We build service robots and sell or lease them to restaurant chains. Our customers are short of people to carry dishes between kitchen and tables. They need a restaurant delivery robot that takes full plates out on four open trays, finds its own way among guests, and is told where to go on a touchscreen.

Staff load it on one side, and guests or waiters unload it on another. It works indoors all day, on hard floors that are often damp from mopping, and soup gets spilled on it. A stop button must halt it at once but leave the screen alive. Restaurant staff do no repairs. Our fitter must be able to change the battery or a circuit board on site.

| Need | Target or limit |
|---|---|
| Volume | 3,000 a year |
| Payload | 10 kg a tray, 40 kg in all |
| Dish room on each tray | 400 x 340 mm, 140 mm high; can be refitted to three trays |
| Height of the dishes' support | 300 to 1,000 mm |
| Length, width, height | at most 600 x 550 x 1,400 mm |
| Mass, empty | at most 70 kg |
| Aisle in which it turns round | 700 mm |
| Speed | 0.8 m/s |
| Stop from full speed, level floor | within 500 mm |
| Laden | climbs 5 degrees and a 5 mm sill; stands on the slope after an emergency stop |
| Supply | 48 V, 50 W mean, 13 hours a charge |
| Our charging dock | 54.6 V, 2.6 A; two upward pins 72 mm apart |
| Touchscreen | 10 inch or more |
| Frame proof load | 170 N sideways at the head, base held |
| Transport | down to -20 °C |
| Factory cost | at most 2,500 euros |

---

**What the floor and the dishes ask**

I allow the full 63 kg that the layout comes to, so the laden robot weighs 103 kg, or 1,010 N. On 5 degrees the slope takes 1,010 x sin 5° = 88 N. Rolling resistance at 2% adds 20 N, so the drives must push with 108 N. A 5 mm sill from rest is harder, at an estimated 225 N. At 0.8 m/s a gentle 0.8 m/s² stops it in 0.8² / (2 x 0.8) = 0.4 m, which keeps soup in the bowl.

**Turning round in a 700 mm aisle**

Two drive wheels at one end and casters at the other would be simplest. But with the axle 150 mm from the rear of a 527 mm body, the nose swings at 377 mm and needs a 754 mm circle. So the drive wheels stand at mid-length, with a swivel caster at each corner. The farthest point is then the bumper's corner, 312 mm from the middle, and the circle is 624 mm.

**Keeping the middle wheels on the floor**

Six wheels on a rigid frame lose their grip at a ramp. The casters stand 326 mm apart, so at the foot of the 5 degree ramp the middle wheels would hang 163 x sin 2.5° = 7.1 mm clear, and at its crest they would lift the casters as far. Each drive wheel is therefore sprung, with 7.7 mm of travel up and 9.7 mm down.

The springs and the wheel's own weight press each tyre down with 163 N, which leaves the casters about half of the empty weight. That alone is too little for the sill, so the suspension adds load as the wheel pulls. Two 80 mm arms a side converge at a point 216 mm ahead of the tyre and 108 mm up, which adds 108/216, or half, of the thrust to the tyre's load. For the same effect a single arm, pivoted 80 mm ahead, would need its pivot only 40 mm up, at the level of the floor plate. The ramp then needs a friction of 108 / (326 + 54) = 0.28, and the sill 225 / (326 + 112) = 0.51.

**Drive without a gearbox**

The tyre is 170 mm across. The ramp takes 108 x 0.085 / 2 = 4.6 N m a wheel, and the sill 9.6 N m. Full speed is only 540 degrees a second. A geared motor inboard would need room that isn't there: between the battery and the axle ends 41 mm is left on each side. A direct-drive hub motor, rated at 8 N m with a 20 N m peak, fits inside the tyre.

Two 6003 bearings carry each wheel. If one wheel takes half of the laden robot and skids sideways at a friction of 0.6, the worse bearing sees 505/2 + 303 x 85/38 = 930 N, well inside its static rating of about 3 kN. The motor cable, 6.5 mm thick, leaves through the axle's 9 mm bore.

To save cost, the layout has no mechanical brake. After an emergency stop a direct current holds 5 N m a wheel, or 118 N together, against the 88 N of the slope.

**Trays open at both ends**

A mast at the rear would close that side to waiters, and 392 N of dishes at 245 mm would load its foot with 96 N m. Two side pillars leave front and rear open. The liners stand 405 mm apart, and the trays are 490 x 404 mm.

A pitch of 176 mm leaves at least 162 mm over each mat. The dishes stand 340 to 868 mm above the floor. The uprights also have threaded seats at a 235 mm pitch for three trays.

**A frame of folded sheet**

At 3,000 a year, laser-cut and bent S235 steel needs no press dies. The base is a 5 mm plate, two bulkheads and a deck, the last three in 3 mm sheet. To serve the cost aim, one bulkhead drawing covers front and rear, one gusset both sides, and one die-cast cup all four casters.

The uprights are 3 mm channels, 21 mm deep, bolted to side flanges of the deck that reach over both bulkheads. Under the proof load each takes 85 N. As a plain cantilever from its top foot screw it sees 85 x 844 / 753 mm³ = 95 MPa. Its top is flat sheet without flanges, and is the part to watch.

**Covers that take screws, spills and cold**

Thermoformed covers would need brackets glued in. Injection-moulded PC-ABS, mostly 3 mm thick, brings its own bosses, tongues and lugs, and the volume pays for the moulds. Large mouldings shrink more than steel, so trays, liners and deck cover have slotted screw holes that let them move. The display's glass has 0.9 mm of room all round and hangs on foam tape.

Spills meet a foam seal under the service hatch, a drip lip on each liner, and an upstand behind the rear seam.

**Seeing and touching**

A lidar looks out through a slot in the nose that runs on into both side skirts. Two depth cameras above it cover what lies higher. Finding its way among guests with them is to be tested. A foam bumper closes a contact strip. It is the last resort: the foam gives about a centimetre, while a stop from full speed takes 400 mm. That pushes a guest along, so a deeper, softer bumper and a lower speed near people must be worked out.

The head carries an 11.6 inch touchscreen, which leans back 23.5 degrees, and the stop button at its rear.

**Bought parts and wiring**

Motors, encoders, tyres, dampers, casters, sensors, computers and the 48 V, 14 Ah battery are bought. Power and the stop button's wires climb the left pillar, and data the right. The stop button cuts the drives and leaves the computers on.

**Assembly and service**

Bulkheads and caster cups go on the bottom plate, followed by the complete running gear. Lidar, front cover, deck, depth cameras, rear cover, deck cover, uprights, liners, head, skirts and pillar covers follow in that order. Computer, servo boards and battery then go in through the hatch under the lowest tray, and the trays come last. A fitter reaches them again by taking off that tray and its carrier, with four screws each, and the hatch, with six.

**Check against the brief**

- Payload: four trays of 10 kg, met on strength: 98 N at mid-span gives the carrier's centre strip alone 98 x 362 / 4 / (58.5 x 3² / 6) = 101 MPa, and S235 yields at 235 MPa; laden runs to be tested.
- Dish room: met, 443 x 385 mm and 162 mm high; three trays possible.
- Support height: met, 340 to 868 mm.
- Size: met, 527 x 500 x 1,266 mm. Mass: met, 63 kg.
- Aisle: met, 624 mm circle; to be drawn again, like length and width, with the deeper bumper and the wider stance.
- Speed: met, 0.8 m/s, where the motors induce about 2.5 x 9.4 = 24 V and the battery gives at least 41 V. Stop: met by calculation, 400 mm on the level; longer down a ramp.
- Ramp: met on torque, 4.6 of 8 N m; the friction that it needs, 0.28 and somewhat more at the foot, where the springs are extended, is to be tested on a damp floor. Sill: to be tested; from rest it needs a friction of at least 0.51, which a wet floor may not give. So the controller must be set to take each sill on its map at a run: at 0.4 m/s the robot carries 103 x 0.4² / 2 = 8.2 J, and lifting a pair of casters takes (1,010 - 326) / 2 x 0.005 = 1.7 J; the test must show that the soup stays in the bowl.
- Standing on the slope after an emergency stop: met on torque, 118 N against 88 N. Facing downhill it needs a friction of 88 / (326 - 44) = 0.31, to be tested on a damp floor. Switched off, the laden robot creeps down, so it must be parked on the level until each drive wheel has a spring-applied brake of 5 N m, a third above the 88 x 0.085 / 2 = 3.7 N m of the slope, with a hand release for pushing a dead robot away. Only 9 mm is free between drum and axle block, so room for it must be found in the 25 mm a side that the width limit leaves.
- Supply: 48 V met; the mean of 45 W is an estimate without the brakes, whose coils may add 50 - 45 = 5 W at most, to be measured. Run time: met by calculation only while the pack is new, as 14 Ah x 48 V / 50 W = 13.4 hours leaves only 3% for the pack's ageing; a larger pack or a lower draw must be worked out, and checked over a full day's run. The pack has cells of 3.5 Ah, as cells of 3 Ah would give 576 Wh / 45 W = 12.8 hours even without the brakes.
- Dock: met, contacts centred 72 mm apart; 54.6 V is the full pack's voltage, and 2.6 A fill it in about 14 / 2.6 = 5.4 hours.
- Touchscreen: met, 11.6 inch.
- Proof load: to be tested.
- Transport at -20 °C and spills: to be tested. The underside is open, so guards at the wheel wells, to keep mop water off the battery, must be worked out.
- Volume: the processes suit 3,000 a year, but mould capacity and assembly time have yet to be reckoned.
- Cost: not costed; quotes must be set against the 2,500 euros before release. Shared sheet parts and the single caster cup serve it; the 3.5 Ah cells add to it, and the brakes will.

The main weakness is a tall body on a narrow base. A sideways push of (618 - 326) / 2 x 256 / 1,108 = 34 N at the head lifts one side's casters when it is empty, and about 80 N, an estimate to be tested, tips it. A leaning guest could bring it down, so the casters must stand farther apart; how far 550 mm of width and the aisle allow has to be worked out. Even at the full width it would tip at under 618 x 275 / 1,108 = 153 N, so a notice of 90 x 60 mm, glued to the flat of each pillar cover, also warns guests not to lean on it. That doesn't settle it: the buyer must be asked what push it has to withstand.

The casters' wider stance, the deeper bumper, the brakes, the guards at the wheel wells and the larger pack or lower draw aren't yet in the model that follows, and they hold up its release.

design.py (build123d, millimetres) builds the pieces and their assembly, and ends with product, the parts list, where each made piece names the folder of its shop programs. Its other words: bodies: what moves as one, the first standing still; joins: how the copies of a body hold; joints: a tree, each at 0 in the pose drawn; stops: copies that meet at the end of a range; loops: pins that close a linkage; rolls: how it runs on the floor; springs: their two ends; cables: drawn only; order: each copy with the way it comes from, and how far; show: about six seconds of the product at work; along: threaded on before the wire is fixed; carries: the load of its use; yearly: how many are made in a year; spec: the ratings, loads, sizes and flows of such a product; drives: what moves each axis; tools: tool points with their payload. Part 1 of 4:

FILE: design.py
"""Restaurant delivery robot with four trays: two sprung hub motors and four casters under a steel chassis, two leaning pillars and a head with a touchscreen."""

import math
from bisect import bisect
from functools import cache

from build123d import *

# x points to the rear and the robot's left side is -y; the origin is on the floor between the drive wheels.

# ---------------------------------------------------------------- covers
WALL, SEAM, DRAFT, ROOT_R = 3, 0.7, 1, 0.8
LINER_Y, LINER_T, RIM_Y, LAND, FACET_Y = 202.5, 2.5, 217, 2, 244
HEM_Z, EAR_Z, BELT_Z = 22, 322, 232  # lower edge of the white covers, top of the deck cover's ears, top of the rear cover
TAPE_T, LAP, UPSTAND = 1.1, 8, (10, 2.2)  # double-sided foam tape; the ledge behind the camera panel; height and wall of the rear cover's upstand
EAR_CAPS, EAR_CAP_Y = (-192, 108), 215  # lids on the ears' ends, under the liners' rims, by their inner x and outer y
DRIP_LIP, DRIP_LIP_X = [(204, 1), (200.7, 1), (199.2, -6), (197.2, -5.6), (198.5, 3), (202.5, 5.5), (204, 5.5)], (-199, 114)  # y, and height over the ear; under the lowest tray
SIDE_ROWS = [  # station; front edge x, y, z; rear edge x, z; crown y; fullness
    (0, -180, 231, 0, 178, 0, 238, 5),
    (60, -187, 232, 60, 188, 60, 244, 5),
    (140, -203, 229, 140, 198, 140, 249, 5),
    (200, -211, 226, 200, 201, 205, 250, 5),
    (245, -213, 223, 238, 193, 252, 249, 5),
    (280, -212, 221, 264, 144, 294, 248, 4.6),
    (315, -210, 220, 286, 110, 342, 246, 4.2),
    (360, -206, 219, 312, 101, 410, 243, 4),
    (420, -191, 219, 368, 111, 475, 243, 4),
    (460, -180, 219, 405, 118, 515, 247, 3.4),
    (530, -157, 219, 480, 130, 585, 252, 2.6),
    (740, -91, 219, 700, 164, 785, 253, 2.4),
    (960, -22, 219, 930, 199, 990, 253, 2.4),
    (1030, -1, 219, 1002, 210, 1058, 252, 2.4),
    (1060, 8, 219, 1031, 215, 1088, 243, 2.4),
    (1085, 15, 219, 1058, 219, 1114, 219, 2.4),
    (1105, 21, 219, 1078, 223, 1134, 196, 2.4)]
PILLAR_TOP = [(0, 1003), (13, 1029), (33, 1051), (59, 1067), (90, 1078), (130, 1089), (166, 1099), (187, 1103), (203, 1098), (211, 1084), (210, 1062)]
SIDE_SEAM = [(-260, 306), (-176, 306), (74, 411), (160, 413)]
SKIRT_TOE_R, SKIRT_RIB = 42, (105, 28, 56)  # the rib inside the hem, behind the wheel, by x and its two z
SLOT_Z, SLOT_END_X = (150, 177), -122
SKIRT_SCREWS = [(-194, 291, 205, 225), (-154, 79, 210, 230)]  # x, z, y of the frame behind, y of the head's seat
FIN_X, FIN_Y = 135, 205  # the skirt's slotted foot under the bottom plate
LUG_T, LUG_H, LUG_DRAFT, LUG_TIP = 1.5, 14, 0.6, 10  # its forked lug, which the rear cover's upper corner screw clamps on the deck's tab; lug and foot reach that far past their screws, with a lead-in
TONGUE_X, TONGUE_H, TONGUE_T, TONGUE_GAP = (20, 62), 6, 2.5, 0.2  # its tongue, over which the pillar cover closes
LINER_SCREWS = [(47, 1024), (190, 1039), (-48, 770), (144, 770), (-151, 419), (84, 419)]
LINER_BOSS_Y = 210
COVER_PROP = (35, -209, 715)  # a peg that backs the pillar cover against the upright; its tip leaves room for the gate's stub
LINER_PEG, LINER_PEG_D, LINER_PLAY = (15, 695), 5, 1  # the peg locates the liner in the upright; its slots and seams leave it that play each way
LINER_LINE = (363, 1.2, 0.6)  # height, width and depth of the shadow line across its foot
NOTICE, NOTICE_AT = (90, 60, 0.5), (40, 765)  # on the flat of each pillar cover, by x and z

CHIN_ROWS = [(0, 256, 24), (62, 260, 20), (141, 266, 2), (170, 268, 0)]  # z, reach ahead of the axle, tuck at the corners
NOSE_ROWS = [(165, 271), (230, 268), (262, 264), (305, 258), (350, 245)]
FRONT_SWEEP, FRONT_HALF = 57, 222
FRONT_SIDES = [(40, 228), (140, 225), (178, 223), (240, 219), (285, 216.3), (340, 215.8)]  # z, half width between the skirts
CREASE_Z, CREASE_RISE, NOSE_SLOPE = 221, 150, 0.85
REAR_ROWS = [(0, 232, 178), (60, 241, 189), (140, 246, 199), (205, 247, 202), (232, 244, 200), (252, 230, 194), (272, 205, 171), (294, 168, 145), (318, 136, 122), (350, 115, 108)]  # z, x in the middle, x at the skirts
NOSE_Z, TROUGH_Z, TROUGH_R = 178, 270, 61
PANEL_HALF, PANEL_BACK_X, PANEL_LINE_Z = 95, -212, 190
CAMERA_AT, CAMERA_YAW, CAMERA_TILT, CAMERA = (-247, 45, 246), 35, 15, (56, 18, 22)
POCKET_MOUTH = [(15, 237), (100, 214), (135, 260), (15, 262)]  # y, z, ahead of the panel; the outer wall flares clear of the outer eye's view
POCKET_FLOOR = [(24, 240), (66, 237), (66, 254), (24, 255)]
FUNNEL_T = 2.8  # the wall round a pocket, across the pull
GASKET, GASKET_T = [(57, 23, 7), (46, 12, 4)], 1.2  # outer and inner edge of the foam frame that a camera squeezes by a third against its funnel
DECK_WALL = 3.5
CHIN_SCREWS = [(70, 167), (190, 167)]  # y, z at the back of the slot
BUMPER_SCREWS = [(x, s * y) for x, y in ((-238, 60), (-190, 198)) for s in (-1, 1)]  # from below
SLEEVE = (8, 6, 13, 1)  # diameter and length of the steel sleeves in the bumper, and of their flanges
BUMPER_FLOOR, BUMPER_PLAY = 6.6, 1.5  # it slides on the sleeves until its lip meets the front cover; their flanges then squeeze its floor
BUMPER_LIP_Z, STRIP_GAP = 64, 0.5  # the lip sets the foam's distance from the contact strip
STRIP_T, STRIP_HALF, STRIP_Z, STRIP_LEAD_Y = 2, 200, (47, 59), -70  # the contact strip behind the bumper
SILL_Z, SILL_RISE, SILL_BEVEL = 142, 2, 4  # floor of the lidar slot, its slope in degrees, and the bevel at its edge
BUMPER_ROWS = [(23, 267, 222), (26, 272, 225), (32, 275, 227), (41, 276, 227.5), (53, 275, 227), (63, 272, 227), (69, 268, 227)]  # z, reach, half width
BUMPER_END_X, BUMPER_TOE_X = -158, -185  # where it ends under the plate, and beside the front cover
REFLECTOR = [(103, 190), (152, 190), (162, 208), (110, 208)]  # y, z
REFLECTOR_GATE_Y, GATE_RELIEF = (REFLECTOR[0][0] + REFLECTOR[1][0]) / 2, (4, 0.5)  # its gate, and the width and depth of the notch in its recess that clears the stub
REAR_SCREWS = [(100, 98, 229, 236), (100, 170, 229, 236), (195, 79, 188, 208), (193, 207, 188, 208)]  # y, z, x of the frame behind, x of the head's seat
MAIN_SWITCH_Z, SOCKET_Z, PORT_X = 176, 148, 245
DECK_SCREWS, DECK_MIDDLE = [(x, s * y) for x, y in ((-138, 134), (108, 156)) for s in (-1, 1)], (0, 0)  # wells under the hatch, and where their slots point
HATCH, HATCH_R = [(-175, 188), (135, 188), (198, 95)], 15  # half of the service hatch under the lowest tray
HATCH_OPENING, HATCH_RIBS, HATCH_RIB_H = [(-152, 104), (-88, 175), (72, 175), (175, 76)], (-90, -20, 50), 8
GROOVE, GROOVE_W, GROOVE_H, LEDGE_T = [(-162, 185), (117, 185), (185, 88)], 7, 3.4, 2.5  # half of the seal's groove by its outer edge
SEAL_W, SEAL_H = 6, 5  # the foam strip, free; the hatch squeezes it by a third
HATCH_SCREWS, INSERT = [(-168, 0), (191, 0), *((x, y) for x in (-168, 168) for y in (-126, 126))], (4, 6)  # outside the seal, in blind brass inserts
HATCH_SEAT = 1.5  # the floor under their heads

# ---------------------------------------------------------------- trays
TRAY_L, TRAY_W, TRAY_R = 490, 404, 50
TRAY_Z, TRAY_PITCH, TRAYS = 331, 176, 4
TRAY_WALL, TRAY_FLOOR, TRAY_EDGE, TRAY_RIM, TRAY_SEAT = 2.5, 7, 12, 26, 2
NOTCH = (76, 52, 27)  # half width at the mouth and at the root, depth
RIM_RAMPS = (-204, -176, 194, 222)
MAT_T = 2
CARRIER_T, CARRIER_X, CARRIER_H = 3, (-192, 200), 23
TRAY_SCREW_Z = 15
CARRIER_HALF, RAIL_T, RAIL_W = 188, 2, 30  # the carrier is a flat plate on two angle rails
CARRIER_SCREWS_X, CARRIER_SCREW_Y, CARRIER_PLAY = (-157, 167), 181, 1.5  # its slots take up the scatter between the pillars
TRAY_LEVELS = [TRAY_Z + k * TRAY_PITCH for k in range(TRAYS)]
SPARE_LEVELS = [TRAY_Z + k * 235 for k in (1, 2)]  # for three trays
LINER_FIXING_X, LINER_HEAD_HOLE = 44, 8  # the liners' screws stand behind the second and the top tray, with their heads in a hole of the rail
LINER_FIXINGS = [(LINER_FIXING_X, level + TRAY_SCREW_Z) for level in TRAY_LEVELS[1::2]]
SEAT_LINES = [(-10, 0.21), (105, 0.16)]  # x at LEAN_Z, and lean, of the front and rear rows of tray seats
LEAN_Z = 817
CARRIER_WINDOW, CARRIER_WINDOW_PITCH = (104, 330, 20), 168
SPARE_HOLES_X = (-176, 144, 186)
TRAY_PEG = (4, 0)  # locates the tray on its carrier
TRAY_FIXINGS = [(x, y) for x in (-160, 176) for y in (-150, 150)]  # under the mat

# ---------------------------------------------------------------- head
FACE_AT, FACE_TILT = (48, 0, 1173), 23.5
GLASS, GLASS_R, GLASS_T = (356, 190), 42, 2
GLASS_GAP = 0.9  # the bezel shrinks 0.5 a side more than the glass at -20 C
GLASS_TAPE = [(GLASS[0] - 2 * by, GLASS[1] - 2 * by, GLASS_R - by) for by in (1, 11)]  # its outer and inner edge
BEZEL_ROWS = [(0, 362, 196, 44), (2, 372, 203, 46), (6, 380, 209, 48), (13, 386, 213, 50), (24, 389, 215, 51)]  # depth, width, height, corner
BEZEL_DEPTH = BEZEL_ROWS[-1][0]
HEAD_HALF, HEAD_BACK_X, HEAD_EDGE_R, HEAD_BACK_R = 194, 251, 48, 62
HEAD_TOP, HEAD_BOTTOM = ((113, 1261), -14), ((28, 1066), 3)  # a point, and the slope in degrees
HEAD_SEAM, HEAD_SEAM_DIP = ((HEAD_BACK_X, 1169), 5), (74, 35, 25)  # it dips toward the bezel: x, slope and radius of the bend
HEAD_WALL, HEAD_DRAFT = 2.5, 1.5
BAND = (250, 14)
WINDOW_X, WINDOW_Z, WINDOW, WINDOW_T = 147, 1245, (42, 184), 2
SPEAKER_X, SPEAKER_Z, GRILLE_PITCH = 152, 1195, 5.5
STOP_ANGLE, STOP_SINK, STOP_HOLE = 40, 4, 16.5
HEAD_POSTS = [(x, s * y, z) for x, y, z in ((215, 105, 1205), (130, 118, 1226)) for s in (-1, 1)]
CEILING_Z, CEILING_SCREW_Y = 1233, 40
LCD = (272, 162, 6)  # 11.6 inch panel, active area 257 x 144
BEAM_Z, BEAM_T, BEAM_FACE, BEAM_HALF = 1108, 3, 30, 178
BEAM_REAR, BEAM_FRONT_HALF, BEAM_EAR_W, BEAM_LEGS, BEAM_WINDOW = (196, 150), 165, 62, (118, 106), (240, 70, 10)
BEAM_BOSSES = [(x, y) for x in (124, 182) for y in (-75, 75)]
BEZEL_SCREWS = [(u, v) for u in (-144, 144) for v in (10, 60)]  # from inside the head
BEZEL_PEG = (-144, -20)  # locates the bezel on the beam
NECK_SECTION = [(62, 1062), (95, 1076), (135, 1087), (172, 1096), (194, 1093), (190, 1066), (168, 1035), (138, 1021), (106, 1030), (78, 1046)]  # x, z on the liner
NECK_LAND_X = 195.5  # a small flat for the gate
NECK_X, NECK_BOLT_X, NECK_BOLT_Z, NECK_THREAD = (120, 156), (127, 149), 1056, 12  # the block inside the neck
NECK_FOOT, NECK_LIP, NECK_TOP = (1043, 1066), 4, (162, 175)  # its foot by z, the lip that hooks over the upright, and its top by y
NECK_DOWEL, NECK_DOWEL_SUNK, BEAM_PLAY = (4, 12), 7, 1  # the dowels pilot the head; the beam's right-hand holes are slots
BEAM_EAR_FOOT, BEAM_CABLE_Y = 21, 150
NECK_CABLE, NECK_CABLE_HOLE = (171, 1072), 20  # x, z where the cables pass the liner

# ---------------------------------------------------------------- chassis
PLATE_Z, PLATE_T, SHEET_T = 42, 5, 3
PLATE_TOP = PLATE_Z + PLATE_T
PLATE_HALF_OUTLINE = [(-254, 55), (-246, 135), (-229, 180), (-188, 214), (176, 214), (226, 140)]  # its nose backs the front cover in a collision
BULKHEAD_X, BULKHEAD_HALF, BULKHEAD_FLANGE, BULKHEAD_SCREW_X = 107, 203, 26, 90
BULKHEAD_FOOT_HALF, BULKHEAD_FEET_Y, BULKHEAD_TOPS_Y = 160, (-148, -100, -40, 40, 100, 148), (-177, -127, 127, 177)
DECK_Z = 186
DECK_TOP, FRAME_Y = DECK_Z + SHEET_T, 205
DECK_NOSE, DECK_FLANGE_X, DECK_TAB, DECK_APRON = (-250, 135), (-203, 113), (181, 25), (40, 113, 96)  # tabs and aprons by y and height
DECK_FLANGE = [(0, 106), (19, 106), (30, 84), (130, 84), (160, 60), (243, 60), (316, 20)]  # along the bend, and up from it; it carries the pillar to both bulkheads
DECK_TAB_X = REAR_SCREWS[3][2] - LUG_T  # the skirt's lug lies between the tab and the rear cover
UPRIGHT_Z, UPRIGHT_DEPTH = (194, 985), 21
UPRIGHT_LINES = [(-28, 0.235), (134, 0.16)]  # x at LEAN_Z, and lean, of its front and rear flanges
UPRIGHT_SCREWS = [(x, z) for x in (-140, 10) for z in (210, 238)]
GUSSET_LEG, GUSSET_TIP, GUSSET_HOLES = 86, 12, [FRAME_Y - SHEET_T - y for y in BULKHEAD_TOPS_Y[2:]]
GUSSET_SCREWS = [(-BULKHEAD_SCREW_X, DECK_TOP + along) for along in GUSSET_HOLES]
UPRIGHT_CABLE, PILLAR_TIES, TIE_RISE = (-58, 224), [(-5, 560), (115, 960)], 8
MOTOR_TIE = (8, 103)
DECK_GROMMETS = [(62, -112), (62, 112), (200, 0), (-50, -72), (-50, 72), (-200, -122)]
GROMMET_HOLE, LEAD_HOLE = 22, 14
BRACKET_T = 2
BULKHEAD_LEADS = [(-60, 100), (60, 100)]  # y, z
WHEEL_WELL, CLAMP_WELL = (188, 100, 10), (56, 68, 5)  # length, width and corner of the bottom plate's cut-outs
UPRIGHT_WINDOWS, UPRIGHT_WINDOW_D = [(-22, 434), (20, 640), (42, 770), (72, 935)], 56
BATTERY_X, BATTERY, BATTERY_R, BATTERY_SOCKET_X = 10, (84, 150, 160), 8, 34  # 52 cells in two layers; it stands in a frame and rises through the deck
BATTERY_ROOM, BATTERY_FRAME = (BATTERY[0] + 2, BATTERY[1] + 2, BATTERY_R), (106, 196, 8)
STRAP_W, STRAP_HOLES = 50, (32, 178)
PAD, PAD_R, PAD_FREE, PAD_T = (STRAP_W - 6, BATTERY[1] - 20), 4, 8, 5.5  # the battery's foam pad, with its thickness free and squeezed
LIDAR_X, LIDAR_SIZE, LIDAR_Z, LIDAR_HOLES = -200, 56, 122, 44
LIDAR_BRIDGE = (60, 42, 65)  # width, and half span at its legs and at its toes
LIDAR_FEET = [(LIDAR_X + x, y) for x in (-18, 18) for y in (-57, 57)]
CAMERA_BRACKET_W, CAMERA_FOOT, CAMERA_FOOT_SCREWS, CAMERA_HOLES, CAMERA_SINK = 36, 34, [(-10, -27), (10, -27)], (-11, 11), 0.8
POCKET_X, POCKET_SIZE, POCKET_H, POCKET_WALL = -185, 50, 28, 2.5
POCKET_SCREWS = [(POCKET_X + x, y) for x in (-18, 18) for y in (-33, 33)]
AXLE_COVER_Y, AXLE_COVER, AXLE_COVER_DISH, AXLE_COVER_WALL = 137, (88, 48), (60, 43, 7), 2
AXLE_COVER_SCREWS = [(x, y) for x in (-38, 38) for y in (-17, 17)]
DOCK_X, DOCK_Z, CONTACT_Y, CONTACT_T = 200, 29, 36, 1.5
DOCK, DOCK_WALL, DOCK_LEAD_X, CONTACT = (46, 132), 2.5, 4, (-21, 25, 52)  # the contact by its two ends and its width
DOCK_SCREWS = [(DOCK_X + x, 0) for x in (-14, 14)]
CONTACT_SCREWS, CONTACT_NOTCH, CONTACT_NOTCH_PITCH = [(-12, y) for y in (-17, 17)], (6, 5), 26
BRACKET_REACH, BRACKET_W = 18, 22
CHAIN_AT = (48, -104)
COMPUTER_X, COMPUTER, COMPUTER_HOLES = -121, (110, 130, 44), (24, 144)
COMPUTER_SOCKETS, SOCKET_RISE, PLUG_L = (-20, 0, 20, 40), 20, 40  # along both its sides, where the plugs have room under the hatch
IMU_X, IMU_HOLES = -49, 30
BOARD_T, BOARD_R, BOARD_LIFT = 1.6, 2, 7
POWER_AT, POWER_BOARD, POWER_HOLES = (120, 0), (100, 150), [(x, y) for x in (-45, 45) for y in (-70, 0, 70)]
SERVO_AT, SERVO_BOARD, SERVO_HOLES = (-10, 148), (110, 100), (100, 48)  # all four screws stand under the hatch
BAR, BAR_PITCH, BAR_GAP, BAR_X = (266, 14), 256, 11, -236
HEAD_PC_X, HEAD_PC, HEAD_PC_HOLES = 148, (72, 100), (62, 90)
SPEAKER_HOLES, SPEAKER_MOUTH = 46, 36
POWER_PLUGS = {"battery": (-30, 0), "battery data": (-44, 20), "left drive": (-29, -53), "right drive": (-29, 53), "left control": (-22, -68), "right control": (-22, 68), "signals": (-44, -26),
               "stop": (8, -68), "bumper": (22, -68), "dock": (43, -50), "charge": (43, -33), "main switch": (43, -16), "computer": (43, 18), "lights": (43, 32), "head": (43, 54), "lidar": (24, 69)}
SERVO_PLUGS = {"supply": (38, -39), "motor": (47, -8), "encoder": (-49, 9.5), "control": (-49, -11)}
BAR_PLUG, BAR_MOUTH, BAR_ENDS = (-116, 1.6), 4.4, [(-BAR_PITCH / 2, 0), (BAR_PITCH / 2, 0)]

# ---------------------------------------------------------------- running gear
WHEEL_D, TYRE_W, TRACK = 170, 50, 390
AXLE_Z = WHEEL_D / 2
CASTER_X, CASTER_Y, CASTER_D, CASTER_W, CASTER_H, TRAIL, CASTER_HOLES = 163, 128, 55, 22, 72, 20, 42
CUP_BORE, CUP_WALL, CUP_EAR_R, CUP_EARS = 102, 3, 61, (-30, 120, 225)
CUP_GATE = (12, 2.4, 0.5, 4)  # a flat land for the gate, by width, depth, corner and height
ARM_Y, ARM_W, ARM_L, ARM_Z = 140, 38, 80, (108, 150)  # two trailing arms a side, and the heights at which they hold the axle block
ARM_RAKES = (0, 11)  # their lines meet 216 ahead of the tyre and 108 up: half of its thrust is added to its load, and half of its braking force is taken off
ARM_PIN_Z, ARM_EAR, ARM_WEB = 18, 10, 46  # the pins from the channel's back, the ears round them, and the back's length
PIVOT_BLOCK_Z, PIVOT_SCREWS_Z, PIVOT_THREAD, TOWER = (96, 147), (105, 130), 10, 12  # TOWER: the metal round a bush's axis
SWING = (-5.5, 7)  # 7.7 of bump and 9.7 of droop; the foot and the crest of a 5 degree ramp each take 7.1
EYE, TOP_EYE, EYE_W = (52, -11), (80, 150), 10  # the damper's lower eye from the axle, and its upper eye by x and z
FORK_X, FORK_W = 36, EYE_W + 0.4
BUSHED_W, END_PLAY = ARM_W + 2, 0.7  # a block over its bushes' flanges, and the damper's upper eye; their play between bent cheeks
CLEVIS_GAP, CLEVIS_SCREW, CLEVIS_L = BUSHED_W + END_PLAY, 20, 56
PIN_HOLE, BUSH_D, EYE_BOLT_HOLE = 10, 12, 6.1
PIN_D, PIN_GRIP, PIN_HEAD, PIN_TIP = PIN_HOLE - 0.04, CLEVIS_GAP + 2 * SHEET_T + 0.6, (14, 2.5), 3.8
CLIP_GROOVE = (8, 1.3)  # for a retaining washer DIN 6799
BLOCK_OUTLINE = [(-25, -11, 6), (29, -11, 6), (42, -20, 10), (61, -20, 8.5), (61, -2, 8.5), (38, -2, 6), (TOWER, 24, 20),
                 *((s * TOWER, ARM_Z[1] - AXLE_Z + TOWER, TOWER - 1) for s in (1, -1)), (-TOWER, 24, 20), (-25, 11, 10)]  # x, y, corner
FORGE_STOCK = 1
CAP_SCREWS, CAP_T, SEAT_Y, SEAT_L, CAP_THREAD = [(x, z) for x in (-15, 15) for z in (-10, 10)], 8, -8.3, 50, 14
SPRING_SEAT, SPRING_FITTED, SPRING_FREE, SPRING_D, SPRING_WIRE, SPRING_COILS = 19, 46, 90, 26, 2.3, 9  # 105 N, which through the arms and with the wheel's own weight gives 163 N at the tyre
SEAT_THREAD = 18  # the nut passes the damper's lower eye, which is 15.6 across its corners
PISTON = (29, 33)
AXLE_D, AXLE_FLATS, AXLE_END, AXLE_BORE, STATOR_SEAT, COLLAR_D = 17, 14, -79, 9, 20, 22
BEARING_D, BEARING_W, BEARING_Z = 35, 10, 14  # 6003-2RS with C3 play
TIGHT, HOUSING_TIGHT = 0.01, 0.02  # interference of the inboard bearing on the axle and of each flank of the key, and of both bearings in their aluminium seats
SHANK_D, BOND_GAP = AXLE_D - 0.02, 0.04  # the inboard bearing passes the shank freely
FLOATING_D, END_FLOAT = AXLE_D - 0.01, 0.2  # the outboard bearing slides on its journal (g6) and stays clear of the shoulder, so the cover never loads the bearings endwise
BEARING_PLACES = (-BEARING_Z - BEARING_W, BEARING_Z + END_FLOAT)  # each lies on the floor of its seat
RIM_D, RIM_HALF, FLANGE_D, DRUM_BORE, COVER_PCD = 128, 20, 134, 116, 122
STACK_HALF, STATOR_D, STATOR_HUB, CABLE_HOLE_Z, CABLE_HOLE, COVER_THREAD = 15, 101, (-4, 8), -9, 7, 8.5
CABLE_BUSH = (6.9, 5.8, 5)  # one in each end of the axle's cross hole
SPIGOT_Z, ENCODER_SEAT, ENCODER_W, ENCODER_HEAD_Z = 17, 42, 4, (10, 12.5)
KEY, KEY_Z = (5, 5, 14), 5.5  # DIN 6885; it holds the stator and clocks the encoder's head

# ---------------------------------------------------------------- holes; a tapped one is drawn at its thread's size
M3, M4, M5 = 3, 4, 5
CLEAR = {M3: 3.4, M4: 4.5, M5: 5.5}
CORE = {M3: 2.5, M4: 3.3, M5: 4.2}
CLINCH_HOLE, CLINCH_BODY = {M4: 5.4, M5: 6.4}, {M4: 7.9, M5: 8.7}  # self-clinching nuts
STANDOFF_HOLE = {M3: 4.2, M5: 7.1}  # for self-clinching standoffs
BOARD_HOLE = 3.2
SLOT_PLAY, HEAD_WELL = 0.8, 6.6  # each way in the screw slots of the large mouldings; the width of the well round an M3 button head
TAPPING_CLEAR, PILOT, SMALL_PILOT = 3.9, 2.9, 2.3  # for tapping screws of 3.5 and 2.9

# ---------------------------------------------------------------- the load
DISHES, DISH_X = {"Platter": (310, 230, 34), "Tureen": (270, 150, 115), "Deep plate": (280, 140, 60), "Bowl": (240, 120, 50)}, -55  # rim, foot, height

# ================================================================ shared shapes
UP = (Align.CENTER, Align.CENTER, Align.MIN)
DOWN = (Align.CENTER, Align.CENTER, Align.MAX)
BOTH = (-1, 1)
DOWNWARD, FORWARD, BACKWARD = (0, 0, -1), (-1, 0, 0), (1, 0, 0)
FACE = Plane(FACE_AT, x_dir=(0, -1, 0), z_dir=(-math.cos(math.radians(FACE_TILT)), 0, math.sin(math.radians(FACE_TILT))))
NECK = Plane((135, -LINER_Y, 1060), x_dir=(1, 0, 0), z_dir=(0, 1, 1))


def tan(degrees):
    return math.tan(math.radians(degrees))


def steps(first, last, count):
    return [first + (last - first) * k / (count - 1) for k in range(count)]


def between(rows, at):
    """The values of a table at any place of its first column, on curves that never overshoot the rows."""
    k = min(max(bisect([row[0] for row in rows], at) - 1, 0), len(rows) - 2)
    rate = lambda i: [(b - a) / (rows[i + 1][0] - rows[i][0]) for a, b in zip(rows[i], rows[i + 1])]
    slope = lambda i: [2 * p * q / (p + q) if p * q > 0 else 0 for p, q in zip(rate(max(i - 1, 0)), rate(min(i, len(rows) - 2)))]
    h = rows[k + 1][0] - rows[k][0]
    t = (at - rows[k][0]) / h
    return [(1 + 2 * t) * (1 - t) ** 2 * a + t * (1 - t) ** 2 * h * p + t * t * (3 - 2 * t) * b + t * t * (t - 1) * h * q
            for a, b, p, q in zip(rows[k], rows[k + 1], slope(k), slope(k + 1))][1:]


def block(x, y, z):
    """A box between two values of x, of y and of z."""
    return Solid.make_box(*(abs(b - a) for a, b in (x, y, z)), Plane((min(x), min(y), min(z))))


def peg(at, way, length, d, draft=0.0):
    """A round boss, pin or hole: d across at its start, widening by the draft."""
    plane = Plane(at, z_dir=way)
    return Solid.make_cone(d / 2, d / 2 + length * tan(draft), length, plane) if draft else Solid.make_cylinder(d / 2, length, plane)


def rounded(points, radius=0):
    """A polygon with one corner radius, or one for each corner."""
    radii = radius if isinstance(radius, (list, tuple)) else [radius] * len(points)
    corners, runs = [Vector(p) for p in points], []
    for k, (here, r) in enumerate(zip(corners, radii)):
        back, on = (corners[k - 1] - here).normalized(), (corners[(k + 1) % len(corners)] - here).normalized()
        half = math.radians(back.get_angle(on)) / 2
        reach = r / math.tan(half)
        runs.append((here + back * reach, here + (back + on).normalized() * (r / math.sin(half) - r), here + on * reach))
    edges = []
    for run, following, r in zip(runs, runs[1:] + runs[:1], radii):
        edges += [Edge.make_three_point_arc(*run)] if r else []
        edges.append(Edge.make_line(run[2], following[0]))
    return Wire(edges)


def oblong(width, height, radius):
    return rounded([(sx * width / 2, sy * height / 2) for sx, sy in ((-1, -1), (1, -1), (1, 1), (-1, 1))], radius)


def inset(points, by, closed=True):
    """The corners of an anticlockwise polygon whose sides are moved inward."""
    corners, out = [Vector(p) for p in points], []
    for k, here in enumerate(corners):
        before, after = (here - corners[k - 1]).normalized(), (corners[(k + 1) % len(corners)] - here).normalized()
        before, after = (after if k == 0 else before, before if k == len(corners) - 1 else after) if not closed else (before, after)
        normal = Vector(0, 0, 1).cross(before + after) / (1 + before.dot(after))
        out.append((here.X + normal.X * by, here.Y + normal.Y * by))
    return out


def across(points, y0, y1, radius=0):
    """A prism along y on a polygon of x and z."""
    return Solid.extrude(Face(rounded([(x, y0, z) for x, z in points], radius)), (0, y1 - y0, 0))


def along(points, x0, x1, radius=0):
    """A prism along x on a polygon of y and z."""
    return Solid.extrude(Face(rounded([(x0, y, z) for y, z in points], radius)), (x1 - x0, 0, 0))


def tapered(plane, width, height, radius, depth, draft):
    """A rounded rectangle that widens by the draft as it leaves its plane."""
    grow = abs(depth) * tan(draft)
    return Solid.make_loft([plane * oblong(width, height, radius), plane.offset(depth) * oblong(width + 2 * grow, height + 2 * grow, radius and radius + grow)], True)


def swept(grid, axis, to):
    """All that lies between a free-form face through rows of points and a plane across the axis (0: x, 1: y)."""
    def section(row):
        a, b = (Vector(*(to if k == axis else c for k, c in enumerate(p))) for p in (row[0], row[-1]))
        return Wire([Edge.make_spline(row, parameters=list(range(len(row)))), Edge.make_line(row[-1], b), Edge.make_line(b, a), Edge.make_line(a, row[0])])
    return Solid.make_loft([section(row) for row in grid])


def tube(at, way, length, outside, bore, draft=0.6):
    """A cored screw boss, from its tip."""
    return peg(at, way, length, outside, draft).cut(peg(at, way, length, bore, -0.55))


def flange(start, end, t, angle, leg, z=0.0, corner=3):
    """A bend of inside radius t and its leg, on the edge start to end of a sheet that lies left of that edge with its underside at z.
    A positive angle folds up. leg: its straight length, or its far corners as (along the edge, out from the bend)."""
    a, b, up = Vector(*start, z), Vector(*end, z), Vector(0, 0, 1)
    run, span = (b - a).normalized(), (b - a).length
    axis = Axis(a + up * (2 * t if angle > 0 else -t), run * (-1 if angle > 0 else 1))
    far = leg if isinstance(leg, list) else [(0, leg), (span, leg)]
    outline = rounded([a + run * s + run.cross(up) * h for s, h in [(0, 0), *far, (span, 0)]], [0, *[corner] * len(far), 0])
    return [Solid.revolve(Face(rounded([a, b, b + up * t, a + up * t])), abs(angle), axis), Solid.extrude(Face(outline), up * t).rotate(axis, abs(angle))]


def folded(path, t, width):
    """A strip along x, folded to a path of y and z with inside radius t; the metal lies left of the path."""
    turns = [(Vector(b) - Vector(a)).cross(Vector(c) - Vector(b)).Z > 0 for a, b, c in zip(path, path[1:], path[2:])]
    radii = [0, *(2 * t if left else t for left in turns), 0, 0, *(t if left else 2 * t for left in turns[::-1]), 0]
    return along([*path, *inset(path, t, closed=False)[::-1]], -width / 2, width / 2, radii)


def at(point, way=(0, 0, 1)):
    """A place whose z points that way."""
    return Plane(point, z_dir=way).location


def facing(way, points):
    return [at(point, way) for point in points]


def from_above(spots, z):
    return [at((x, y, z)) for x, y in spots]


def from_below(spots, z):
    return [at((x, y, z), DOWNWARD) for x, y in spots]


def on_sides(spots, y, way=1):
    """Spots of x and z on the left side, then on the right; they face outward (1) or inward (-1)."""
    return [at((x, s * y, z), (0, s * way, 0)) for s in BOTH for x, z in spots]


def holes(spots, way, depth, d):
    return [peg(spot, way, depth, d) for spot in spots]


def turned(profile):
    """A solid of revolution about z, from its half section as (radius, z)."""
    return Solid.revolve(Face(rounded([(r, 0, z) for r, z in profile])), 360, Axis.Z)


def screw_well(at, way, floor, bore, head, depth, draft):
    """A screw's hole through a floor of that thickness, and the well above it that takes the head."""
    shank, mouth = bore / 2 + floor * tan(0.5), head / 2 + depth * tan(draft)
    return Plane(at, z_dir=way).location * turned([(0, 0), (bore / 2, 0), (shank, floor), (head / 2, floor), (mouth, floor + depth), (0, floor + depth)])


def slot(at, way, run, play, d, depth, draft=0):
    """A hole that lets its screw move along run by that play each way; it widens by the draft."""
    with BuildPart() as p:
        with BuildSketch(Plane(at, x_dir=run, z_dir=way)):
            SlotCenterToCenter(2 * play, d)
        extrude(amount=depth, taper=-draft)
    return p.part.solid()


def radial_slots(spots, middle, z, d, depth, draft):
    """Upright slots that all point at one middle: they keep a moulding in its place, and take up the scatter of its shrinkage."""
    return [slot((x, y, z), (0, 0, 1), (x - middle[0], y - middle[1], 0), SLOT_PLAY, d, depth, draft) for x, y in spots]


def foam_frame(outer, inner, t):
    """Each edge by its width, height and corner."""
    with BuildPart() as p:
        with BuildSketch():
            RectangleRounded(*outer)
            RectangleRounded(*inner, mode=Mode.SUBTRACT)
        extrude(amount=t)
    return p.part


def other_hand(part, plane=Plane.XZ):
    with BuildPart() as p:
        add(part.mirror(plane))
    return p.part


# ---------------------------------------------------------------- the white side
@cache
def side_body(sink=0.0):
    """All that lies inboard of the left side's face, with its flat facet; sink moves the face inward."""
    grid = []
    for station in [*steps(0, 200, 9), *steps(218, 560, 20), *steps(585, 985, 15), *steps(1005, 1105, 11)]:
        xf, yf, zf, xr, zr, crown, full = between(SIDE_ROWS, station)
        edge = lambda u: yf + (RIM_Y + LAND - yf) * (u + 1) / 2
        grid.append([Vector(xf + (xr - xf) * (u + 1) / 2, sink - edge(u) - (crown - edge(u)) * (1 - abs(u) ** full), zf + (zr - zf) * (u + 1) / 2) for u in steps(-1.12, 1.12, 21)])
    return swept(grid, 1, sink - 170).cut(across([(-260, 325), (300, 500), (300, 1200), (-260, 1200)], sink - FACET_Y, -300))


def side_outline(y, by=0.0):
    front = [(r[0], r[2]) for r in (between(SIDE_ROWS, s) for s in [*steps(5, 380, 16), *steps(430, 1000, 14)])]
    rear = [(r[3], r[4]) for r in (between(SIDE_ROWS, s) for s in [*steps(5, 200, 8), *steps(218, 380, 10), *steps(420, 1000, 14)])]
    points = [Vector(x, y, z) for x, z in inset(rear + PILLAR_TOP[::-1] + front[::-1], by, closed=False)]
    return Wire([Edge.make_spline(points), Edge.make_line(points[-1], points[0])])


@cache
def side_prism(*levels):
    """The side's outline through levels of (y, inset)."""
    return Solid.make_loft([side_outline(y, by) for y, by in levels], True)


def seam_side(way, gap=LINER_PLAY / 2):
    """All above (1) or below (-1) the slanting seam between pillar cover and skirt."""
    line = [(x, z + way * gap) for x, z in SIDE_SEAM]
    return across([*line, (300, line[-1][1]), (300, 400 + way * 800), (-260, 400 + way * 800)], -300, -150)


def lidar_notch(grow=0.0):
    """The flared end of the lidar slot in the left skirt."""
    def outline(y, by):
        low, high, end = SLOT_Z[0] - by, SLOT_Z[1] + by, SLOT_END_X + 2.5 * by
        return rounded([(-260, y, low), (end, y, low), (end, y, high), (-260, y, high)], [0, 5 + by, 5 + by, 0])
    return Solid.make_loft([outline(-212, grow - 3), outline(-262, grow + 5)], True)


# ---------------------------------------------------------------- the base, front and rear
def plan(u):
    return 0.3 * u ** 2 + 0.7 * u ** 6


def chin_x(y, z):
    """A leaning wall that tucks in at its corners."""
    (reach, tuck), u = between(CHIN_ROWS, z), y / FRONT_HALF
    return FRONT_SWEEP * plan(u) + tuck * u ** 10 - reach


def nose_x(y, z, boss=False):
    """An upright wall, the slope above its crease, and the boss between the cameras."""
    wall = FRONT_SWEEP * plan(y / FRONT_HALF) - between(NOSE_ROWS, z)[0]
    slope = 4 * NOSE_SLOPE * math.log1p(math.exp((z - CREASE_Z - CREASE_RISE * abs(y / RIM_Y) ** 7) / 4))
    if boss:
        ridge = math.log1p(math.exp((82 - math.hypot(y, 16)) / 4)) / 16.5
        slope *= 1 - ridge * (1.25 - 0.35 * math.exp(min(z - TROUGH_Z, 4) / 7))
    return wall + slope


def rear_x(y, z):
    middle, edge = between(REAR_ROWS, z)
    return middle + (edge - middle) * plan(y / RIM_Y)


def under(face, y, z, depth):
    """The x of the face that lies depth behind another, measured square to it."""
    return face(y, z) + depth * math.hypot(1, face(y + 0.5, z) - face(y - 0.5, z), face(y, z + 0.5) - face(y, z - 0.5))


def spread(half, count):
    return [half * math.sin(1.15 * u) / math.sin(1.15) for u in steps(-1, 1, count)]


@cache
def chin_body(sink=0.0):
    return swept([[Vector(under(chin_x, y, z, sink), y, z) for y in spread(236, 29)] for z in steps(10, 170, 7)], 0, sink)


@cache
def nose_body(sink=0.0):
    return swept([[Vector(under(nose_x, y, z, sink), y, z) for y in spread(230, 45)] for z in steps(165, 345, 31)], 0, 290 + sink)


@cache
def boss_body(sink=0.0):
    face = lambda y, z: nose_x(y, z, boss=True)
    return swept([[Vector(under(face, y, z, sink), y, z) for y in steps(-112, 112, 33)] for z in [*steps(165, 205, 6), *steps(211, 274, 17)]], 0, sink - 140)


@cache
def tail_body(sink=0.0, low=10, high=245):
    return swept([[Vector(under(rear_x, y, z, -sink), y, z) for y in spread(232, 23)] for z in steps(low, high, 19)], 0, sink - 310)


def between_skirts(low, high, by=0.0):
    rows = [(low, between(FRONT_SIDES, low)[0]), *(r for r in FRONT_SIDES if low < r[0] < high), (high, between(FRONT_SIDES, high)[0])]
    return along([*((y - by, z) for z, y in rows), *((by - y, z) for z, y in rows[::-1])], -300, 300)


def trough(grow=0.0):
    """The room between the pillars, above the deck cover."""
    half, floor, top = LINER_Y - SEAM + grow, TROUGH_Z - grow, 420
    lean = (top - EAR_Z) * tan(2)
    return along([(2 - half, floor), (half - 2, floor), (half + lean, top), (-half - lean, top)], -300, 300, [TROUGH_R + grow] * 2 + [0] * 2)


def sill_z(x):
    return SILL_Z + (x + CHIN_ROWS[-1][1]) * tan(SILL_RISE)


def sill(sink=0.0):
    """All below the floor of the lidar slot."""
    return across([(-300, 0), (-10, 0), (-10, sill_z(-10) - sink), (-300, sill_z(-300) - sink)], -260, 260)


@cache
def chin_block(sink=0.0):
    """All behind the chin and below the slot's floor, with a bevel between the two."""
    bevel = lambda y, z: chin_x(y, SILL_Z) + 1.3 * (z + SILL_BEVEL - sill_z(chin_x(y, SILL_Z)))
    return chin_body(sink) & sill(sink) & swept([[Vector(under(bevel, y, z, sink), y, z) for y in spread(234, 29)] for z in steps(20, 160, 4)], 0, 20)


def reflector_prism(side, by=0.0):
    return along([(side * y, z) for y, z in inset(REFLECTOR, by)], -300, -230, 4 - by)


def camera_plane(side):
    yaw, tilt = math.radians(CAMERA_YAW), math.radians(CAMERA_TILT)
    x, y, z = CAMERA_AT
    return Plane((x, side * y, z), x_dir=(-side * math.sin(yaw), -math.cos(yaw), 0), z_dir=(-math.cos(yaw) * math.cos(tilt), side * math.sin(yaw) * math.cos(tilt), math.sin(tilt)))

def camera_pocket(side, grow=0.0, past=0.0):
    """The funnel ahead of a depth camera; it draws along x."""
    plane = camera_plane(side)
    on_floor = lambda y, z: (plane.origin.X + past - ((y - plane.origin.Y) * plane.z_dir.Y + (z - plane.origin.Z) * plane.z_dir.Z) / plane.z_dir.X, y, z)
    mouth = rounded([(-285, side * y, z) for y, z in inset(POCKET_MOUTH, -grow)], 8 + grow)
    floor = rounded([on_floor(side * y, z) for y, z in inset(POCKET_FLOOR, -grow)], 5 + grow)
    return Solid.make_loft([mouth, floor], True)


# ---------------------------------------------------------------- the head
def on_line(line, x):
    (x0, z0), degrees = line
    return z0 + (x - x0) * tan(degrees)


def head_half(way, gap=0.0):
    """All above (1) or below (-1) the head's seam."""
    x, slope, radius = HEAD_SEAM_DIP
    bend, back = ((at, on_line(HEAD_SEAM, at) + way * gap) for at in (x, 400))
    return across([(-100, on_line((bend, slope), -100)), bend, back, (400, 1160 + way * 250), (-100, 1160 + way * 250)], -300, 300, [0, radius, 0, 0, 0])


def behind_bezel():
    return FACE.offset(-BEZEL_DEPTH - SEAM).location * block((-300, 300), (-300, 300), (0, -400))


@cache
def head_body(way, sink=0.0):
    """The head's back, with its sides drafted for the upper (1) or lower (-1) shell; sink < 0 grows it."""
    top, bottom = lambda x: on_line(HEAD_TOP, x) - sink, lambda x: on_line(HEAD_BOTTOM, x) + sink
    low, high = (HEAD_BACK_X - sink - way * (edge(HEAD_BACK_X) - HEAD_SEAM[0][1]) * tan(0.6) for edge in (bottom, top))
    half = lambda z: HEAD_HALF - sink - way * (z - 1160) * tan(HEAD_DRAFT)
    with BuildPart() as p:
        add(across([(-90, bottom(-90)), (low, bottom(low)), (high, top(high)), (-90, top(-90))], -250, 250, HEAD_BACK_R - sink))
        add(along([(-half(1000), 1000), (half(1000), 1000), (half(1350), 1350), (-half(1350), 1350)], -100, 300), mode=Mode.INTERSECT)
        fillet([e for e in p.edges() if abs(e.center().Y) > 150], HEAD_EDGE_R - sink)
    return p.part.solid()


def stop_plane():
    """The stop button's seat, sunk into the round of the head's back."""
    corner_z = on_line(HEAD_TOP, HEAD_BACK_X) - HEAD_BACK_R * tan((90 + HEAD_TOP[1]) / 2)
    way = Vector(math.cos(math.radians(STOP_ANGLE)), 0, math.sin(math.radians(STOP_ANGLE)))
    return Plane(Vector(HEAD_BACK_X - HEAD_BACK_R, 0, corner_z) + way * (HEAD_BACK_R - STOP_SINK), x_dir=(0, 1, 0), z_dir=way)


def band_prism():
    return tapered(Plane((HEAD_BACK_X - 14, 0, HEAD_SEAM[0][1]), x_dir=(0, 1, 0), z_dir=(1, 0, 0)), *BAND, 6.5, 30, 0)


def window_recess(grow=0.0):
    return tapered(Plane((WINDOW_X, 0, WINDOW_Z - grow)), WINDOW[0] + 2 * grow, WINDOW[1] + 2 * grow, 14 + grow, 40, 12)


def grille_holes(side):
    rings = [(0, 1), (1, 6), (2, 12), (3, 18), (4, 24)]
    spots = [(k * GRILLE_PITCH * math.cos(2 * math.pi * n / count), k * GRILLE_PITCH * math.sin(2 * math.pi * n / count)) for k, count in rings for n in range(count)]
    return [peg((SPEAKER_X + dx, side * 186, SPEAKER_Z + dz), (0, side, 0), 12, 2.2) for dx, dz in spots]


def neck_body(sink=0.0, start=0.0):
    """The left neck, uncut: it rises inward from the liner at 45 degrees and narrows by its draft."""
    ring = lambda run: Wire([Edge.make_spline([Vector(x, run - LINER_Y, z + run) for x, z in inset(NECK_SECTION[::-1], sink + run * 0.07)], periodic=True)])
    return Solid.make_loft([ring(start), ring(75)], True)


def bezel_body(sink=0.0):
    rows = [(0.0, *BEZEL_ROWS[0][1:]), *BEZEL_ROWS[1:]] if not sink else [(GLASS_T + TAPE_T + sink, *BEZEL_ROWS[1][1:]), *((d + sink / 2, *r) for d, *r in BEZEL_ROWS[2:-1]), (BEZEL_DEPTH + 2, *BEZEL_ROWS[-1][1:])]
    return Solid.make_loft([Plane.XY.offset(-d) * oblong(w - 2 * sink, h - 2 * sink, r - sink) for d, w, h, r in rows])


# ---------------------------------------------------------------- the trays
def tray_outline(z, by=0.0):
    x, y, (mouth, root, depth) = TRAY_L / 2, TRAY_W / 2, NOTCH
    corners = [(-x, -y), (x, -y), (x, y), (-x, y), (-x, mouth), (depth - x, root), (depth - x, -root), (-x, -mouth)]
    return rounded([(a, b, z) for a, b in inset(corners, by)], [TRAY_R - by] * 4 + [18 - by, 14 + by, 14 + by, 18 - by])


def tray_prism(low, by_low, high, by_high):
    return Solid.make_loft([tray_outline(low, by_low), tray_outline(high, by_high)], True)


def tray_side_view(sink=0.0):
    """Low at both ends, with the high rim between its ramps."""
    a, b, c, d = RIM_RAMPS
    outline = [(-260, -9), (260, -9), (260, TRAY_EDGE), (d, TRAY_EDGE), (c, TRAY_RIM), (b, TRAY_RIM), (a, TRAY_EDGE), (-260, TRAY_EDGE)]
    return across(inset(outline, sink), -220, 220, [0, 0, 0, 12, 20, 20, 12, 0])


# ================================================================ covers
@cache
def make_left_pillar_cover():
    bosses = [tube((x, -LINER_BOSS_Y, z), (0, -1, 0), 40, 7, PILOT) for x, z in LINER_SCREWS]
    ribs = [along([(-234, z - 0.7), (-234, z + 0.7), (-250, z + 1), (-250, z - 1)], -300, 300) for z in (560, 660, 860, 960)]
    with BuildPart() as p:
        add(side_body())
        add(side_prism((-RIM_Y, 0), (-260, 0.75)), mode=Mode.INTERSECT)
        add(seam_side(1), mode=Mode.INTERSECT)
        add(side_body(WALL) & side_prism((-205, 2.3), (-265, 3.3)), mode=Mode.SUBTRACT)
        add([feature & side_body(WALL / 2) for feature in (*bosses, *ribs, peg(COVER_PROP, (0, -1, 0), 40, 4.2, 0.5))])
    return p.part


def make_right_pillar_cover():
    return other_hand(make_left_pillar_cover())


def skirt_wells():
    return [screw_well((x, -frame, z), (0, -1, 0), seat - frame, CLEAR[M4], 8.6, 30, DRAFT) for x, z, frame, seat in SKIRT_SCREWS]


def tongue_prism(grow=0.0):
    (x0, z0), (x1, z1), (front, rear) = *SIDE_SEAM[1:3], TONGUE_X
    corners = [(front - grow, -TONGUE_T - 1), (rear + grow, -TONGUE_T - 1), (rear + grow, TONGUE_H + grow), (front - grow, TONGUE_H + grow)]
    return across([(x, z0 + (x - x0) * (z1 - z0) / (x1 - x0) + rise) for x, rise in corners], -300, -RIM_Y, [0, 0, 3, 3])


def skirt_tongue():
    """It steps in from the skirt's top edge and rises behind the pillar cover."""
    step, rise = tongue_prism() & seam_side(-1) & side_body(WALL / 2), tongue_prism() & side_body(WALL + TONGUE_GAP)
    return [solid.cut(side_body(WALL + TONGUE_GAP + TONGUE_T)) for solid in (step, rise)]


def skirt_lug():
    """A drafted fork; it slides in between the deck's tab and the rear cover, and is snug at the tab's edge."""
    y, z, frame, seat = REAR_SCREWS[3]
    tip, thin = Plane((frame - LUG_T / 2, LUG_TIP - y, z), x_dir=(1, 0, 0), z_dir=(0, -1, 0)), LUG_T - 2 * (FRAME_Y - y + LUG_TIP) * tan(LUG_DRAFT)
    fork = slot((frame + 1, LUG_TIP - y, z), FORWARD, (0, 1, 0), LUG_TIP + SLOT_PLAY, M4 + 2 * SLOT_PLAY, LUG_T + 2)
    return tapered(tip, thin, LUG_H, 0, 55, LUG_DRAFT).cut(fork) & side_body(WALL / 2)


@cache
def make_left_skirt():
    x, low, high = SKIRT_RIB
    with BuildPart() as room:
        add(side_body(WALL))
        add(block((-300, 300), (-RIM_Y, -150), (-10, 500)))
        add(lidar_notch(2.2).cut(side_body(11)), mode=Mode.SUBTRACT)
        add([peg((x, -frame, z), (0, -1, 0), 45, 12, DRAFT) for x, z, frame, seat in SKIRT_SCREWS], mode=Mode.SUBTRACT)
        add(along([(M4 - FIN_Y, PLATE_Z), (LUG_TIP - FIN_Y, PLATE_Z - 1), (LUG_TIP - FIN_Y, PLATE_Z - WALL), (-FIN_Y - 6, PLATE_Z - WALL), (-260, PLATE_Z - 4), (-260, PLATE_Z)], FIN_X - 9, FIN_X + 9), mode=Mode.SUBTRACT)
        add(tapered(Plane((x, -RIM_Y - 2, (low + high) / 2), x_dir=(1, 0, 0), z_dir=(0, -1, 0)), 1.2, high - low, 0, 35, 0.6), mode=Mode.SUBTRACT)
    with BuildPart() as p:
        add(side_body())
        add(side_prism((-190, -0.3), (-260, 0.7)), mode=Mode.INTERSECT)
        add(seam_side(-1), mode=Mode.INTERSECT)
        add(across([(-181, HEM_Z), (260, HEM_Z), (260, 500), (-260, 500), (-260, 140), (-205, 140)], -300, -150, [SKIRT_TOE_R, 0, 0, 0, 0, 0]), mode=Mode.INTERSECT)
        add(room.part, mode=Mode.SUBTRACT)
        add([lidar_notch(), *skirt_wells()], mode=Mode.SUBTRACT)
        add(tapered(Plane((FIN_X, 8 - FIN_Y, 30)), 4.6, 21, 2.2, 20, 0), mode=Mode.SUBTRACT)
        add([*skirt_tongue(), skirt_lug()])
    return p.part


def make_right_skirt():
    return other_hand(make_left_skirt())


def liner_slot(x, z, d):
    """It points at the peg that locates the liner, so that the liner grows and shrinks freely on the steel."""
    return slot((x, -LINER_Y - LINER_T, z), (0, 1, 0), (x - LINER_PEG[0], 0, z - LINER_PEG[1]), LINER_PLAY, d, LINER_T + 0.2)


def liner_wells():
    return [w for x, z in LINER_SCREWS for w in (peg((x, WALL - LINER_BOSS_Y, z), (0, 1, 0), 8, 7.8, 2), peg((x, -LINER_BOSS_Y, z), (0, 1, 0), 4, TAPPING_CLEAR))]


def tray_seats(levels=None):
    """x and z of the threaded seats in each pillar."""
    return [(round(x + lean * (level + TRAY_SCREW_Z - LEAN_Z)), level + TRAY_SCREW_Z) for level in levels or TRAY_LEVELS + SPARE_LEVELS for x, lean in SEAT_LINES]


@cache
def make_left_liner():
    with BuildPart() as p:
        add(side_prism((-LINER_Y, 3), (-LINER_Y - 1, 1.3), (-LINER_Y - 3.5, 0.3), (SEAM - RIM_Y, 0)))
        add(side_prism((-LINER_Y - LINER_T, 3.2), (-RIM_Y - 1, 2.6)), mode=Mode.SUBTRACT)
        add(block((-300, 300), (-300, 0), (-50, EAR_Z + LINER_PLAY)), mode=Mode.SUBTRACT)
        add(along([(-y, EAR_Z + z) for y, z in DRIP_LIP], *DRIP_LIP_X))  # it sheds what runs down the pillar into the trough
        add(peg((LINER_PEG[0], -LINER_Y - LINER_T, LINER_PEG[1]), (0, -1, 0), RIM_Y - SEAM - LINER_Y - LINER_T, LINER_PEG_D, -0.6))
        z, width, depth = LINER_LINE
        add(block((-300, 300), (0, -LINER_Y - depth), (z - width / 2, z + width / 2)), mode=Mode.SUBTRACT)
        add([peg((x, -LINER_BOSS_Y, z), (0, 1, 0), 6, 11.5, 2) for x, z in LINER_SCREWS])
        add(liner_wells(), mode=Mode.SUBTRACT)
        add([liner_slot(x, z, STANDOFF_HOLE[M5] + LINER_PLAY) for x, z in tray_seats()], mode=Mode.SUBTRACT)
        add([liner_slot(x, z, CLEAR[M3]) for x, z in LINER_FIXINGS], mode=Mode.SUBTRACT)
        add(holes([(NECK_CABLE[0], -LINER_Y, NECK_CABLE[1])], (0, -1, 0), LINER_T, NECK_CABLE_HOLE), mode=Mode.SUBTRACT)
        with BuildSketch(Plane.XZ.offset(LINER_Y)):  # window for the neck block, which comes in aslant
            with Locations((sum(NECK_X) / 2, NECK_FOOT[0] - 1.5 * LINER_PLAY)):
                RectangleRounded(NECK_X[1] - NECK_X[0] + 2 * LINER_PLAY, NECK_FOOT[1] - NECK_FOOT[0] + NECK_LIP + 8, 1.5, align=(Align.CENTER, Align.MIN))
        extrude(amount=LINER_T, mode=Mode.SUBTRACT)
    return p.part


def make_right_liner():
    return other_hand(make_left_liner())


def deck_wells(grow=0.0):
    return [peg((x, y, DECK_TOP + WALL - grow * WALL / 2.2), (0, 0, 1), 95, 10 + 2 * grow, DRAFT) for x, y in DECK_SCREWS]


def reflector_recesses():
    (width, depth), z = GATE_RELIEF, REFLECTOR[0][1]
    relief = lambda y: block((-300, -230), (y - width / 2, y + width / 2), (z - depth, z + 1))
    return [reflector_prism(s).fuse(relief(s * REFLECTOR_GATE_Y)).cut(nose_body(1.2)) for s in BOTH]


def deck_body(sink=0.0):
    """Nose and deck, solid. Beside the uprights it sinks no more than the other covers' wall."""
    side = min(sink, WALL)
    return (nose_body(sink) & tail_body(sink, 160, 350)).cut(Pos(0, 0, side - sink) * trough(side))


def hatch_prism(half, radius, by=0.0):
    corners = [*((x, -y) for x, y in half), *half[::-1]]
    return Solid.extrude(Face(rounded([(x, y, DECK_TOP) for x, y in inset(corners, by)], radius - by)), (0, 0, EAR_Z - DECK_TOP))


def seal_groove(grow=0.0):
    """It runs all round the opening, and a lip stands between the two."""
    return hatch_prism(GROOVE, HATCH_R, -grow).cut(hatch_prism(GROOVE, HATCH_R, GROOVE_W + grow)) & trough(WALL + GROOVE_H + grow)


def panel_body(sink=0.0):
    top = lambda x: TROUGH_Z - sink + (x - PANEL_BACK_X) * tan(1.5)
    return boss_body(sink) & across([(-300, 100), (-150, 100), (-150, top(-150)), (-300, top(-300))], -130, 130)


def panel_prism(grow=0.0, low=NOSE_Z):
    """The camera panel's outline. Its sides lean outward by the draft of its seat in the deck cover."""
    side = [(PANEL_HALF + grow + (z - CREASE_Z) * tan(0.6), z) for z in (low, 300)]
    return along([*side, *((-y, z) for y, z in side[::-1])], -300, PANEL_BACK_X + grow)


def insert_holes():
    return [peg((x, y, TROUGH_Z - WALL), DOWNWARD, INSERT[1] + 1.5, INSERT[0]) for x, y in HATCH_SCREWS]


@cache
def make_deck_cover():
    caps = [block((x, s * 300), (-EAR_CAP_Y, EAR_CAP_Y), (EAR_Z - LEDGE_T, 400)) for x, s in zip(EAR_CAPS, BOTH)]
    with BuildPart() as p:
        add(deck_body())
        add(between_skirts(NOSE_Z, EAR_Z), mode=Mode.INTERSECT)
        add(deck_body(DECK_WALL).cut(*deck_wells(2.2), *caps), mode=Mode.SUBTRACT)
        add([block((175, 300), (-260, 260), (100, BELT_Z + SEAM)), *(block((0, 300), (s * (RIM_Y - SEAM), s * 260), (100, 400)) for s in BOTH)], mode=Mode.SUBTRACT)
        add((deck_body(1) & panel_prism(SEAM + LEDGE_T)).cut(panel_body(WALL + TAPE_T + LEDGE_T)))  # the camera panel's ledge
        add([panel_prism(SEAM, 170).cut(panel_body(WALL + TAPE_T)), panel_prism(-LAP, 170)], mode=Mode.SUBTRACT)
        add([(hatch_prism(HATCH, HATCH_R, -LEDGE_T) & trough(WALL + LEDGE_T)).cut(trough(1)), seal_groove(LEDGE_T).cut(trough(WALL + 1))])  # the hatch's ledge
        add([peg((x, y, TROUGH_Z - WALL - INSERT[1] - 3.5), (0, 0, 1), INSERT[1] + 2, 8, DRAFT) for x, y in HATCH_SCREWS])
        add([hatch_prism(HATCH, HATCH_R) & trough(WALL), seal_groove(), hatch_prism(HATCH_OPENING, 12), *insert_holes()], mode=Mode.SUBTRACT)
        add([*deck_wells(), *reflector_recesses()], mode=Mode.SUBTRACT)
        add(radial_slots(DECK_SCREWS, DECK_MIDDLE, DECK_TOP, CLEAR[M3], WALL + 1, 0), mode=Mode.SUBTRACT)
    return p.part


def hatch_wells():
    return [well for rise, d, draft in ((0, CLEAR[M3], 0), (HATCH_SEAT, HEAD_WELL, 2)) for well in radial_slots(HATCH_SCREWS, DECK_MIDDLE, TROUGH_Z - WALL + rise, d, WALL, draft)]


@cache
def make_hatch():
    """It lies flush in the deck cover. Battery, fuses, boards and computer come out through its opening."""
    foot, half = TROUGH_Z - WALL - HATCH_RIB_H - 1, HATCH_OPENING[1][1] - 6
    with BuildPart() as p:
        add(hatch_prism(HATCH, HATCH_R, SEAM))
        add(trough(WALL - 0.03), mode=Mode.INTERSECT)
        add([across([(x - 0.7, foot), (x + 0.7, foot), (x + 1.05, foot + 36), (x - 1.05, foot + 36)], -half, half) & trough(WALL + HATCH_RIB_H) for x in HATCH_RIBS])  # they hold its sides down on the seal
        add([trough(), *hatch_wells()], mode=Mode.SUBTRACT)
    return p.part


def make_hatch_seal():
    side, floor = (GROOVE_W - SEAL_W) / 2, WALL + GROOVE_H - 0.03
    with BuildPart() as p:
        add(hatch_prism(GROOVE, HATCH_R, side))
        add(trough(floor), mode=Mode.INTERSECT)
        add([hatch_prism(GROOVE, HATCH_R, side + SEAL_W), trough(floor - SEAL_H)], mode=Mode.SUBTRACT)
    return p.part


def make_panel_seal():
    """Up both sides of the ledge and across its top; the three lengths are butted."""
    with BuildPart() as p:
        add(panel_body(WALL + 0.02))
        add(panel_prism(-1), mode=Mode.INTERSECT)
        add([panel_prism(1 - LAP, 170), panel_body(WALL + TAPE_T - 0.02)], mode=Mode.SUBTRACT)
    return p.part


@cache
def make_camera_panel():
    with BuildPart() as room:
        add(panel_body(WALL))
        add([camera_pocket(s, FUNNEL_T) for s in BOTH], mode=Mode.SUBTRACT)
    with BuildPart() as p:
        add(panel_body())
        add(panel_prism(), mode=Mode.INTERSECT)
        add(room.part, mode=Mode.SUBTRACT)
        add([camera_pocket(s, past=0.5) for s in BOTH], mode=Mode.SUBTRACT)
        add(block((-300, -200), (-100, 100), (PANEL_LINE_Z - 3, PANEL_LINE_Z - 1.8)).cut(boss_body(0.6)), mode=Mode.SUBTRACT)  # shadow line
    return p.part
